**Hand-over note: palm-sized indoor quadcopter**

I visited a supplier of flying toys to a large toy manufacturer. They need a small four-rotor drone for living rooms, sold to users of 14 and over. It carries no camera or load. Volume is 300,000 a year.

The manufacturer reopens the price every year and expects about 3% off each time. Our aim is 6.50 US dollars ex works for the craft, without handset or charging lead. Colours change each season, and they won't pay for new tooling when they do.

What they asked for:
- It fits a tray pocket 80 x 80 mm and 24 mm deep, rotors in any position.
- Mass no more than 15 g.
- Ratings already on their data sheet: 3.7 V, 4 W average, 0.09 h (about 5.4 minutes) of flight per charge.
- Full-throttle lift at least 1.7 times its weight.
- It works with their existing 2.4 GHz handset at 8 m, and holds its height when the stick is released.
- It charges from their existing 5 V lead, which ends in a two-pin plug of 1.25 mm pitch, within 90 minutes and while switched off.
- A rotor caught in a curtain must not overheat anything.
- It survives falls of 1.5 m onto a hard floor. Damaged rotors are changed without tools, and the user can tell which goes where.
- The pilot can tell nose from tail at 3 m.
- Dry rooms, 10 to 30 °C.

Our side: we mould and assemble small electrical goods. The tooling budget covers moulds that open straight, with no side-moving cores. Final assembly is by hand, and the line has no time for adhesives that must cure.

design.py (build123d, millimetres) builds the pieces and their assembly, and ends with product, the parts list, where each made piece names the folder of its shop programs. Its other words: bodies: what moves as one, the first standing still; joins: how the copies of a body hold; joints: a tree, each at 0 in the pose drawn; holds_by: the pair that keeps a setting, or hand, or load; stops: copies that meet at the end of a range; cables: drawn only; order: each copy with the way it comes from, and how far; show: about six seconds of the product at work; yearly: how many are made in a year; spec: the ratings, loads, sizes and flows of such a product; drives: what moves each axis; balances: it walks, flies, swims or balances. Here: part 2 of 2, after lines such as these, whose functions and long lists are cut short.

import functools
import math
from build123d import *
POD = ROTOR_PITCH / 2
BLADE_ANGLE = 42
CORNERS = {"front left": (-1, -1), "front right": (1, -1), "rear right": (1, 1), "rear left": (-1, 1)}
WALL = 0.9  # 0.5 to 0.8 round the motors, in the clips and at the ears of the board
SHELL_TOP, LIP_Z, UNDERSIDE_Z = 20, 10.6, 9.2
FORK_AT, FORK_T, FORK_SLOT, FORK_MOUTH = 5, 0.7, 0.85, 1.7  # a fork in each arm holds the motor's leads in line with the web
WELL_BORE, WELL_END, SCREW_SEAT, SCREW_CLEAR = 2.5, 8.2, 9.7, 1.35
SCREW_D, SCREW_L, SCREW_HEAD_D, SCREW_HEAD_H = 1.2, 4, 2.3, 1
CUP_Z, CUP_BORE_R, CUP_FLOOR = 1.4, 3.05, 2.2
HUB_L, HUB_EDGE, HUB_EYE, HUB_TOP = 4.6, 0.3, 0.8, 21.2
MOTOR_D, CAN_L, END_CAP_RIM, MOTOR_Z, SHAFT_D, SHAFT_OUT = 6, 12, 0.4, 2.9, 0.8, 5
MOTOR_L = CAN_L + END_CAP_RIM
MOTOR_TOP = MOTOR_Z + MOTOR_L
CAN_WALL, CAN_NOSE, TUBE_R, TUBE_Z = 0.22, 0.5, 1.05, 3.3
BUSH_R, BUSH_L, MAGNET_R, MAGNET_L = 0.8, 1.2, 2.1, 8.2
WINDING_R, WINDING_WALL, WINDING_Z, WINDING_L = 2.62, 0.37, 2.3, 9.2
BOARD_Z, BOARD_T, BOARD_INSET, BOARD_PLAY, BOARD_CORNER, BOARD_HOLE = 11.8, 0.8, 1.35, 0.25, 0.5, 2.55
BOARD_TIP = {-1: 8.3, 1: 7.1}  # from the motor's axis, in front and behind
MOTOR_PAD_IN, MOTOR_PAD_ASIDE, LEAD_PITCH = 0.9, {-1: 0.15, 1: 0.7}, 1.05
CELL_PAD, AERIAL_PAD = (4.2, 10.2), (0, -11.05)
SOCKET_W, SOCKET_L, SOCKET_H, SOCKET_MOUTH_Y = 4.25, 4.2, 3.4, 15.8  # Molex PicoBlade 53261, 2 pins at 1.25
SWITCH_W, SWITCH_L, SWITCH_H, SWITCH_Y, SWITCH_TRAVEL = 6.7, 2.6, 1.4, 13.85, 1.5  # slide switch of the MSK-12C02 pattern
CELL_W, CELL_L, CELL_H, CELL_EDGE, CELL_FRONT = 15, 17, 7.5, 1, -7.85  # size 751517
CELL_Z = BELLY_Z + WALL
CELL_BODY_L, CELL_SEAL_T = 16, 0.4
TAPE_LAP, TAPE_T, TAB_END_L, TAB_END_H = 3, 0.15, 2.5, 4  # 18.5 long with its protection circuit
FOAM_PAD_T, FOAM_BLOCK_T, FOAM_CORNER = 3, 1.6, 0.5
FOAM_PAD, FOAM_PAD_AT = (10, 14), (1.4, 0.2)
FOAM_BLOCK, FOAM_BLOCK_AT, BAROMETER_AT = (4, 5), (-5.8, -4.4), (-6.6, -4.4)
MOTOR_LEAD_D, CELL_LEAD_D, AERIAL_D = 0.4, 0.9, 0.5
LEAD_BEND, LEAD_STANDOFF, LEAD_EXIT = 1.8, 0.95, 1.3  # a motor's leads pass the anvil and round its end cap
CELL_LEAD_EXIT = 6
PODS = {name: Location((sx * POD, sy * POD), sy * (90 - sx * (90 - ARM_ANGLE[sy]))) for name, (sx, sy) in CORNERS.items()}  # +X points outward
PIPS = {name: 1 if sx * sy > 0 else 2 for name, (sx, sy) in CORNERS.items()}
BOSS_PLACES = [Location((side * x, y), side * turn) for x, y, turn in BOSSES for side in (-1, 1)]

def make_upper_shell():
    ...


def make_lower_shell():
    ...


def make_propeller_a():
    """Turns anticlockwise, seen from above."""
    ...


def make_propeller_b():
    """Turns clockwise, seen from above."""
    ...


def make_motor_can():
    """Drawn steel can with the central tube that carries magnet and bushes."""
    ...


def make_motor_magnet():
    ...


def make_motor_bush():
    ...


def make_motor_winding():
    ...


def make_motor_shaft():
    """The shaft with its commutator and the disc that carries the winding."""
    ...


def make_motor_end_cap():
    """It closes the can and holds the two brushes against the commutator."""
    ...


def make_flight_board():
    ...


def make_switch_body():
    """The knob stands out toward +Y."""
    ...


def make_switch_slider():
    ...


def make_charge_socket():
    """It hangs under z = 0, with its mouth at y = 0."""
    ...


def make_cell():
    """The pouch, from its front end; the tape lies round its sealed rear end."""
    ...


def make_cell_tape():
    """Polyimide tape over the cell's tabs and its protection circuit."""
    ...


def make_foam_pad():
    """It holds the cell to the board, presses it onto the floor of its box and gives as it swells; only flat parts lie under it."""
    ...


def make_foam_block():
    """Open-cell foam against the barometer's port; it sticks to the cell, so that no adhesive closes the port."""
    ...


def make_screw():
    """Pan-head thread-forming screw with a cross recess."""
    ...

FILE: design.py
HUBS = {name: Location((sx * POD, sy * POD, HUB_TOP), -sx * sy * BLADE_ANGLE) for name, (sx, sy) in CORNERS.items()}
MOTORS_A, MOTORS_B = ([pod * Pos(0, 0, MOTOR_Z) for name, pod in PODS.items() if PIPS[name] == pips] for pips in (1, 2))
BUSH_LEVELS = (TUBE_Z, MOTOR_L + CAN_NOSE - BUSH_L)

if __name__ == "__main__":
    propeller_a, propeller_b, screw = make_propeller_a(), make_propeller_b(), make_screw()
    can, end_cap, magnet, bush = make_motor_can(), make_motor_end_cap(), make_motor_magnet(), make_motor_bush()
    shaft, winding = make_motor_shaft(), make_motor_winding()
    assembly = Compound(children=[
        Location() * make_upper_shell(),  # Upper shell-1
        Location() * make_lower_shell(),  # Lower shell-1
        HUBS["front left"] * propeller_a,  # Green propeller A-1
        HUBS["front right"] * propeller_b,  # Green propeller B-1
        HUBS["rear right"] * propeller_a,  # Black propeller A-1
        HUBS["rear left"] * propeller_b,  # Black propeller B-1
        *[motor * can for motor in MOTORS_A],  # Motor can
        *[motor * end_cap for motor in MOTORS_A],  # Motor end cap
        *[motor * Pos(0, 0, TUBE_Z + 0.1) * magnet for motor in MOTORS_A],  # Motor magnet
        *[motor * Pos(0, 0, z) * bush for motor in MOTORS_A for z in BUSH_LEVELS],  # Motor bush
        *[motor * shaft for motor in MOTORS_A],  # Motor shaft
        *[motor * Pos(0, 0, WINDING_Z) * winding for motor in MOTORS_A],  # Motor winding
        *[motor * can for motor in MOTORS_B],  # Motor can B
        *[motor * end_cap for motor in MOTORS_B],  # Motor end cap B
        *[motor * Pos(0, 0, TUBE_Z + 0.1) * magnet for motor in MOTORS_B],  # Motor magnet B
        *[motor * Pos(0, 0, z) * bush for motor in MOTORS_B for z in BUSH_LEVELS],  # Motor bush B
        *[motor * shaft for motor in MOTORS_B],  # Motor shaft B
        *[motor * Pos(0, 0, WINDING_Z) * winding for motor in MOTORS_B],  # Motor winding B
        Location((0, 0, BOARD_Z)) * make_flight_board(),  # Flight board-1
        Location((0, SWITCH_Y, BOARD_Z + BOARD_T)) * make_switch_body(),  # Switch body-1
        Location((-SWITCH_TRAVEL / 2, SWITCH_Y, BOARD_Z + BOARD_T + SWITCH_H / 2)) * make_switch_slider(),  # Switch slider-1
        Location((0, SOCKET_MOUTH_Y, BOARD_Z)) * make_charge_socket(),  # Charge socket-1
        Location((0, CELL_FRONT, CELL_Z)) * make_cell(),  # Cell-1
        Location((0, CELL_FRONT, CELL_Z)) * make_cell_tape(),  # Cell tape-1
        Location((*FOAM_PAD_AT, BOARD_Z - FOAM_PAD_T)) * make_foam_pad(),  # Foam pad-1
        Location((*FOAM_BLOCK_AT, CELL_Z + CELL_H)) * make_foam_block(),  # Foam block-1
        *[boss * Location((0, 0, SCREW_SEAT), (180, 0, 0)) * screw for boss in BOSS_PLACES],  # Screw
    ])


def waypoint(place, point, heading):
    """A point of a cable and its direction, given in the coordinates of place."""
    at = (place * Pos(*point)).position
    return ["airframe", list(at), list(((place * Pos(Vector(*point) + Vector(*heading))).position - at).normalized())]


def motor_pad(name, side):
    """Where a motor's lead is soldered, in its pod's coordinates."""
    sx, sy = CORNERS[name]
    return -BOARD_TIP[sy] - MOTOR_PAD_IN, side * LEAD_PITCH / 2 + sx * MOTOR_PAD_ASIDE[sy]


def motor_lead(name, side, colour):
    """From the end cap past the anvil, up the web, through the arm's fork and over the board's tip; the end lies flat on its pad."""
    across, under, rise = side * MOTOR_LEAD_D / 2, CUP_FLOOR + 0.55 * MOTOR_LEAD_D, MOTOR_D / 2 + LEAD_STANDOFF
    over = BOARD_Z + BOARD_T + 0.55 * MOTOR_LEAD_D
    way = [((0.6, side * LEAD_EXIT, MOTOR_Z - MOTOR_LEAD_D / 2), (-1, 0, -0.1)), ((LEAD_BEND - rise, 1.5 * across, under), (-1, -side * 0.15, 0)), ((-rise, across, under + LEAD_BEND), (0, 0, 1)),
           ((-rise - 0.2, across, UNDERSIDE_Z + WALL), (-0.08, 0, 1)), ((-FORK_AT - FORK_T / 2, across, over - 0.5), (-1, 0, 0.85)), ((-FORK_AT - 1.8, 1.5 * across, over + 0.03), (-1, 0, 0)),
           ((*motor_pad(name, side), over), (-1, 0, 0))]
    return {"d": MOTOR_LEAD_D, "finish": f"{colour} plastic", "through": [waypoint(PODS[name], *point) for point in way]}


def cell_lead(side, colour):
    """The two leads cross behind the cell, which gives each its slack."""
    x, y = CELL_PAD
    lane, top = CELL_FRONT + CELL_BODY_L + TAB_END_L / 2 + 0.1 + side * 0.6 * CELL_LEAD_D, CELL_Z + TAB_END_H
    way = [((-side * CELL_LEAD_EXIT, lane, top), (side, 0, 0.5)), ((0, lane, top + 1.1), (side, 0, 0.15)), ((side * x, y, BOARD_Z), (0, 0, 1))]
    return {"d": CELL_LEAD_D, "finish": f"{colour} plastic", "through": [waypoint(Location(), *point) for point in way]}


def aerial():
    """A quarter wave of insulated wire, from the board's nose back under the canopy."""
    top = BOARD_Z + BOARD_T
    way = [((*AERIAL_PAD, top), (0, 0.8, 1)), ((0, -6, top + 2.6), (0, 1, 0.25)), ((2.5, 2, top + 3.6), (0, 1, 0.05)), ((-1, 8, top + 4), (-0.2, 1, 0)), ((0, 14.3, top + 3.6), (0.2, 1, 0))]
    return {"d": AERIAL_D, "finish": "white plastic", "through": [waypoint(Location(), *point) for point in way]}


# The motors of propellers A and B are two articles, wound for opposite senses and told apart by their leads; the second one's pieces end in B.
MOTOR = "coreless brushed DC motor 0612, {}, 3.7 V, 0.6 A, 50000 rpm unloaded, shaft 0.8"
MOTOR_KINDS = {"": MOTOR.format("anticlockwise, red and blue leads"), " B": MOTOR.format("clockwise, red and white leads")}
MOTOR_PIECES = {
    "Motor can": {"material": "steel", "finish": "nickel", "grams": 0.42},
    "Motor end cap": {"material": "PA6", "finish": "white plastic", "grams": 0.06},
    "Motor magnet": {"material": "neodymium", "finish": "blackened steel", "grams": 0.58},
    "Motor bush": {"material": "sintered bronze", "finish": "bronze", "grams": 0.01},
    "Motor shaft": {"material": "steel", "finish": "steel", "grams": 0.08},
    "Motor winding": {"material": "copper", "finish": "copper", "grams": 0.14},
}
CELL = "LiPo pouch cell 751517, 3.7 V, 100 mAh, 30C, 60C in bursts, with protection circuit and taped tabs"
SWITCH = "slide switch MSK-12C02, SPDT, surface mount, side knob 2.5 mm, 12 V, 50 mA, with detent"
PROPELLERS = ["Green propeller A-1", "Green propeller B-1", "Black propeller A-1", "Black propeller B-1"]
MOTOR_COPIES = [("", 1), (" B", 1), ("", 2), (" B", 2)]
ROTORS = [(motor, f"{name} rotor", propeller, sx, sy) for (name, (sx, sy)), propeller, motor in zip(CORNERS.items(), PROPELLERS, MOTOR_COPIES)]
TOP_RPM, RATED_TORQUE, PEAK_TORQUE = 50000, 0.0002, 0.0005
DOWNWARD, UPWARD = [0, 0, -1], [0, 0, 1]

product = {
    "name": "Indoor nano quadcopter",
    "yearly": 300000,
    "pieces": {
        "Upper shell": {"folder": "upper_shell", "material": "ABS", "finish": "black plastic"},
        "Lower shell": {"folder": "lower_shell", "material": "ABS", "finish": "black plastic"},
        "Green propeller A": {"folder": "propeller_a", "material": "PA6", "finish": "#74e00c plastic"},
        "Green propeller B": {"folder": "propeller_b", "material": "PA6", "finish": "#74e00c plastic"},
        "Black propeller A": {"folder": "propeller_a", "material": "PA6", "finish": "black plastic"},
        "Black propeller B": {"folder": "propeller_b", "material": "PA6", "finish": "black plastic"},
        "Flight board": {"folder": "flight_board", "material": "FR4", "finish": "#0f6b3c plastic"},
        "Foam pad": {"folder": "foam_pad", "material": "foam", "finish": "black foam"},
        "Foam block": {"folder": "foam_block", "material": "foam", "finish": "black foam"},
        **{piece + kind: {"bought": name, **data} for kind, name in MOTOR_KINDS.items() for piece, data in MOTOR_PIECES.items()},
        "Cell": {"bought": CELL, "material": "aluminium laminate", "finish": "aluminium", "grams": 2.8},
        "Cell tape": {"bought": CELL, "material": "polyimide", "finish": "#d9a514 plastic", "grams": 0.2},
        "Switch body": {"bought": SWITCH, "material": "steel", "finish": "nickel", "grams": 0.06},
        "Switch slider": {"bought": SWITCH, "material": "PA6", "finish": "black plastic", "grams": 0.01},
        "Charge socket": {"bought": "Molex PicoBlade 53261-0271 socket, 2 pins, 1.25 mm, 1 A", "material": "PA6", "finish": "#efe9d8 plastic", "grams": 0.08},
        "Screw": {"bought": f"TAPPING {SCREW_D}x{SCREW_L}"},
    },
    "bodies": {
        "airframe": ["Upper shell-1", "Lower shell-1"],
        **{rotor: [f"Motor shaft{kind}-{k}", f"Motor winding{kind}-{k}", propeller] for (kind, k), rotor, propeller, _, _ in ROTORS},
        "slider": ["Switch slider-1"],
    },
    "joins": [
        # each band springs out by 0.3 at about 5 N, within what ABS bears, and drops over the tab's bevelled nose
        ["Lower shell-1", "Upper shell-1", "snap"],
        # three ribs, 0.09 tight, grip each can; its cup's fingers steady its lower end, and the socket's stop and the cup's seats shut it in
        *[[f"Motor can{kind}-{k}", "Upper shell-1", "press"] for (kind, k), *_ in ROTORS],
        # each hub grips by three short flats, 0.08 tight, and goes on and off with about 15 N, which the anvil under the motor bears
        *[[propeller, f"Motor shaft{kind}-{k}", "press"] for (kind, k), _, propeller, _, _ in ROTORS],
        ["Switch body-1", "Flight board-1", "solder"],
        ["Charge socket-1", "Flight board-1", "solder"],
        # the pad is self-adhesive on both faces, the block on one
        ["Foam pad-1", "Flight board-1", "glue"],
        ["Foam pad-1", "Cell-1", "glue"],
        ["Foam block-1", "Cell-1", "glue"],
    ],
    # Each rotor is endless and is driven one way only, along its axis; the switch is on at 0 and its detent is its own.
    "joints": [
        *[{"name": rotor, "type": "hinge", "on": "airframe", "moves": rotor, "at": [sx * POD, sy * POD, MOTOR_TOP], "axis": [0, 0, sx * sy]} for _, rotor, _, sx, sy in ROTORS],
        {"name": "power switch", "type": "slide", "on": "airframe", "moves": "slider", "at": [0, SWITCH_Y, BOARD_Z + BOARD_T + SWITCH_H / 2], "axis": [1, 0, 0],
         "range": [0, SWITCH_TRAVEL], "holds_by": ["Switch slider-1", "Switch body-1"]},
    ],
    "stops": [{"joint": "power switch", "at": end, "between": ["Switch slider-1", "Switch body-1"]} for end in (0, SWITCH_TRAVEL)],
    # Direct drive. Hover takes about 26000 rpm and 0.16 mN m; full throttle gives about 35000 rpm, 0.29 mN m and 1.8 times the weight in thrust.
    "drives": [{"joint": rotor, "by": [f"Motor can{kind}-{k}", f"Motor shaft{kind}-{k}"], "rated": RATED_TORQUE, "peak": PEAK_TORQUE, "speed": TOP_RPM * 6, "brake": False}
               for (kind, k), rotor, *_ in ROTORS],
    "balances": True,  # it flies
    # VBAT: cell, 3.7 V, 3 A lasting and 6 A in bursts, through the red and black leads to the main transistor Q5 (SiA449DJ, 12 A).
    # VMOT: behind Q5 and the shunt R14, on the inner plane. The processor reads the shunt, holds the sum to 3 A by pulse width and shuts down a jammed rotor.
    # Motors 1 to 4: 0.6 A each, 0.71 A at peak torque, 1.5 A stalled; red lead on VMOT, blue or white lead to the low-side transistors Q1 to Q4 (AO3400A, 5.7 A).
    # +3V0: regulator U5, 55 mA, straight from the cell and enabled by Q5; it feeds processor U1, gyro U2, radio U3, barometer U4 and four lamps, all on the board.
    # Stop: the slide switch carries only Q5's gate current and the watchdog's supply; off, it parts motors and processor from the cell.
    # Watchdog: timer and latch U7. The processor pulses it after each reading of R14; after 0.2 s without a pulse it opens Q5 until the craft is switched off.
    # VUSB: 5 V from the USB lead, which is no part of the craft. Charger U6 gives 4.2 V and 0.1 A with the switch off, and lets nothing back to the socket's pins.
    # There are no brakes and no encoders: the gyro closes the loop.
    "cables": [
        *[motor_lead(name, side, colour) for name, (sx, sy) in CORNERS.items() for side, colour in ((1, "red"), (-1, "blue" if sx * sy > 0 else "white"))],
        cell_lead(-1, "red"),
        cell_lead(1, "black"),
        aerial(),
    ],
    # All eleven leads are soldered, trimmed and inspected on the bench, with both faces of the board open and the cell lying aside.
    # The motors then go in on their leads, which drop into the forks as the board follows; leads have no steps
    "order": [
        {"group": "cell", "steps": [
            {"put": ["Cell-1", "Cell tape-1"]},
            {"put": ["Foam block-1"], "from": UPWARD, "travel": 5},
        ]},
        {"group": "board", "steps": [
            {"put": ["Flight board-1"]},
            {"put": ["Switch body-1", "Switch slider-1"], "from": UPWARD, "travel": 5},
            {"put": ["Charge socket-1"], "from": DOWNWARD, "travel": 5},
            {"put": ["Foam pad-1"], "from": DOWNWARD, "travel": 5},
            {"put": ["@cell"], "from": DOWNWARD, "travel": 8},
        ]},
        {"put": ["Upper shell-1"]},
        *[{"put": [*(f"{piece}{kind}-{k}" for piece in MOTOR_PIECES if piece != "Motor bush"), f"Motor bush{kind}-{2 * k - 1}", f"Motor bush{kind}-{2 * k}"],
           "from": DOWNWARD, "travel": 15} for (kind, k), *_ in ROTORS],
        {"put": ["@board"], "from": DOWNWARD, "travel": 15},
        {"put": ["Lower shell-1"], "from": DOWNWARD, "travel": 16},
        {"put": [f"Screw-{k}" for k in range(1, len(BOSS_PLACES) + 1)], "from": DOWNWARD, "travel": 15},
        {"put": PROPELLERS, "from": UPWARD, "travel": 8},
    ],
    "show": [
        {"move": {"power switch": SWITCH_TRAVEL}, "seconds": 0.3},
        {"move": {"power switch": 0}, "seconds": 0.3},
        {"light": True, "seconds": 0.4},
        {"move": {rotor: 720 for _, rotor, *_ in ROTORS}, "seconds": 1.4, "steady": True},  # spin up
        {"move": {rotor: 2160 for _, rotor, *_ in ROTORS}, "seconds": 1.4, "steady": True},  # hover
        {"move": {rotor: 3600 + sy * 360 for _, rotor, _, _, sy in ROTORS}, "seconds": 1.2, "steady": True},  # the rear pair leads: forward
        {"move": {rotor: 5040 + (sy + sx * sy) * 360 for _, rotor, _, sx, sy in ROTORS}, "seconds": 1.2, "steady": True},  # one diagonal leads: yaw
    ],
    "spec": {"grams": 14.7, "volts": 3.7, "watts": 4, "run_hours": 0.09},
}
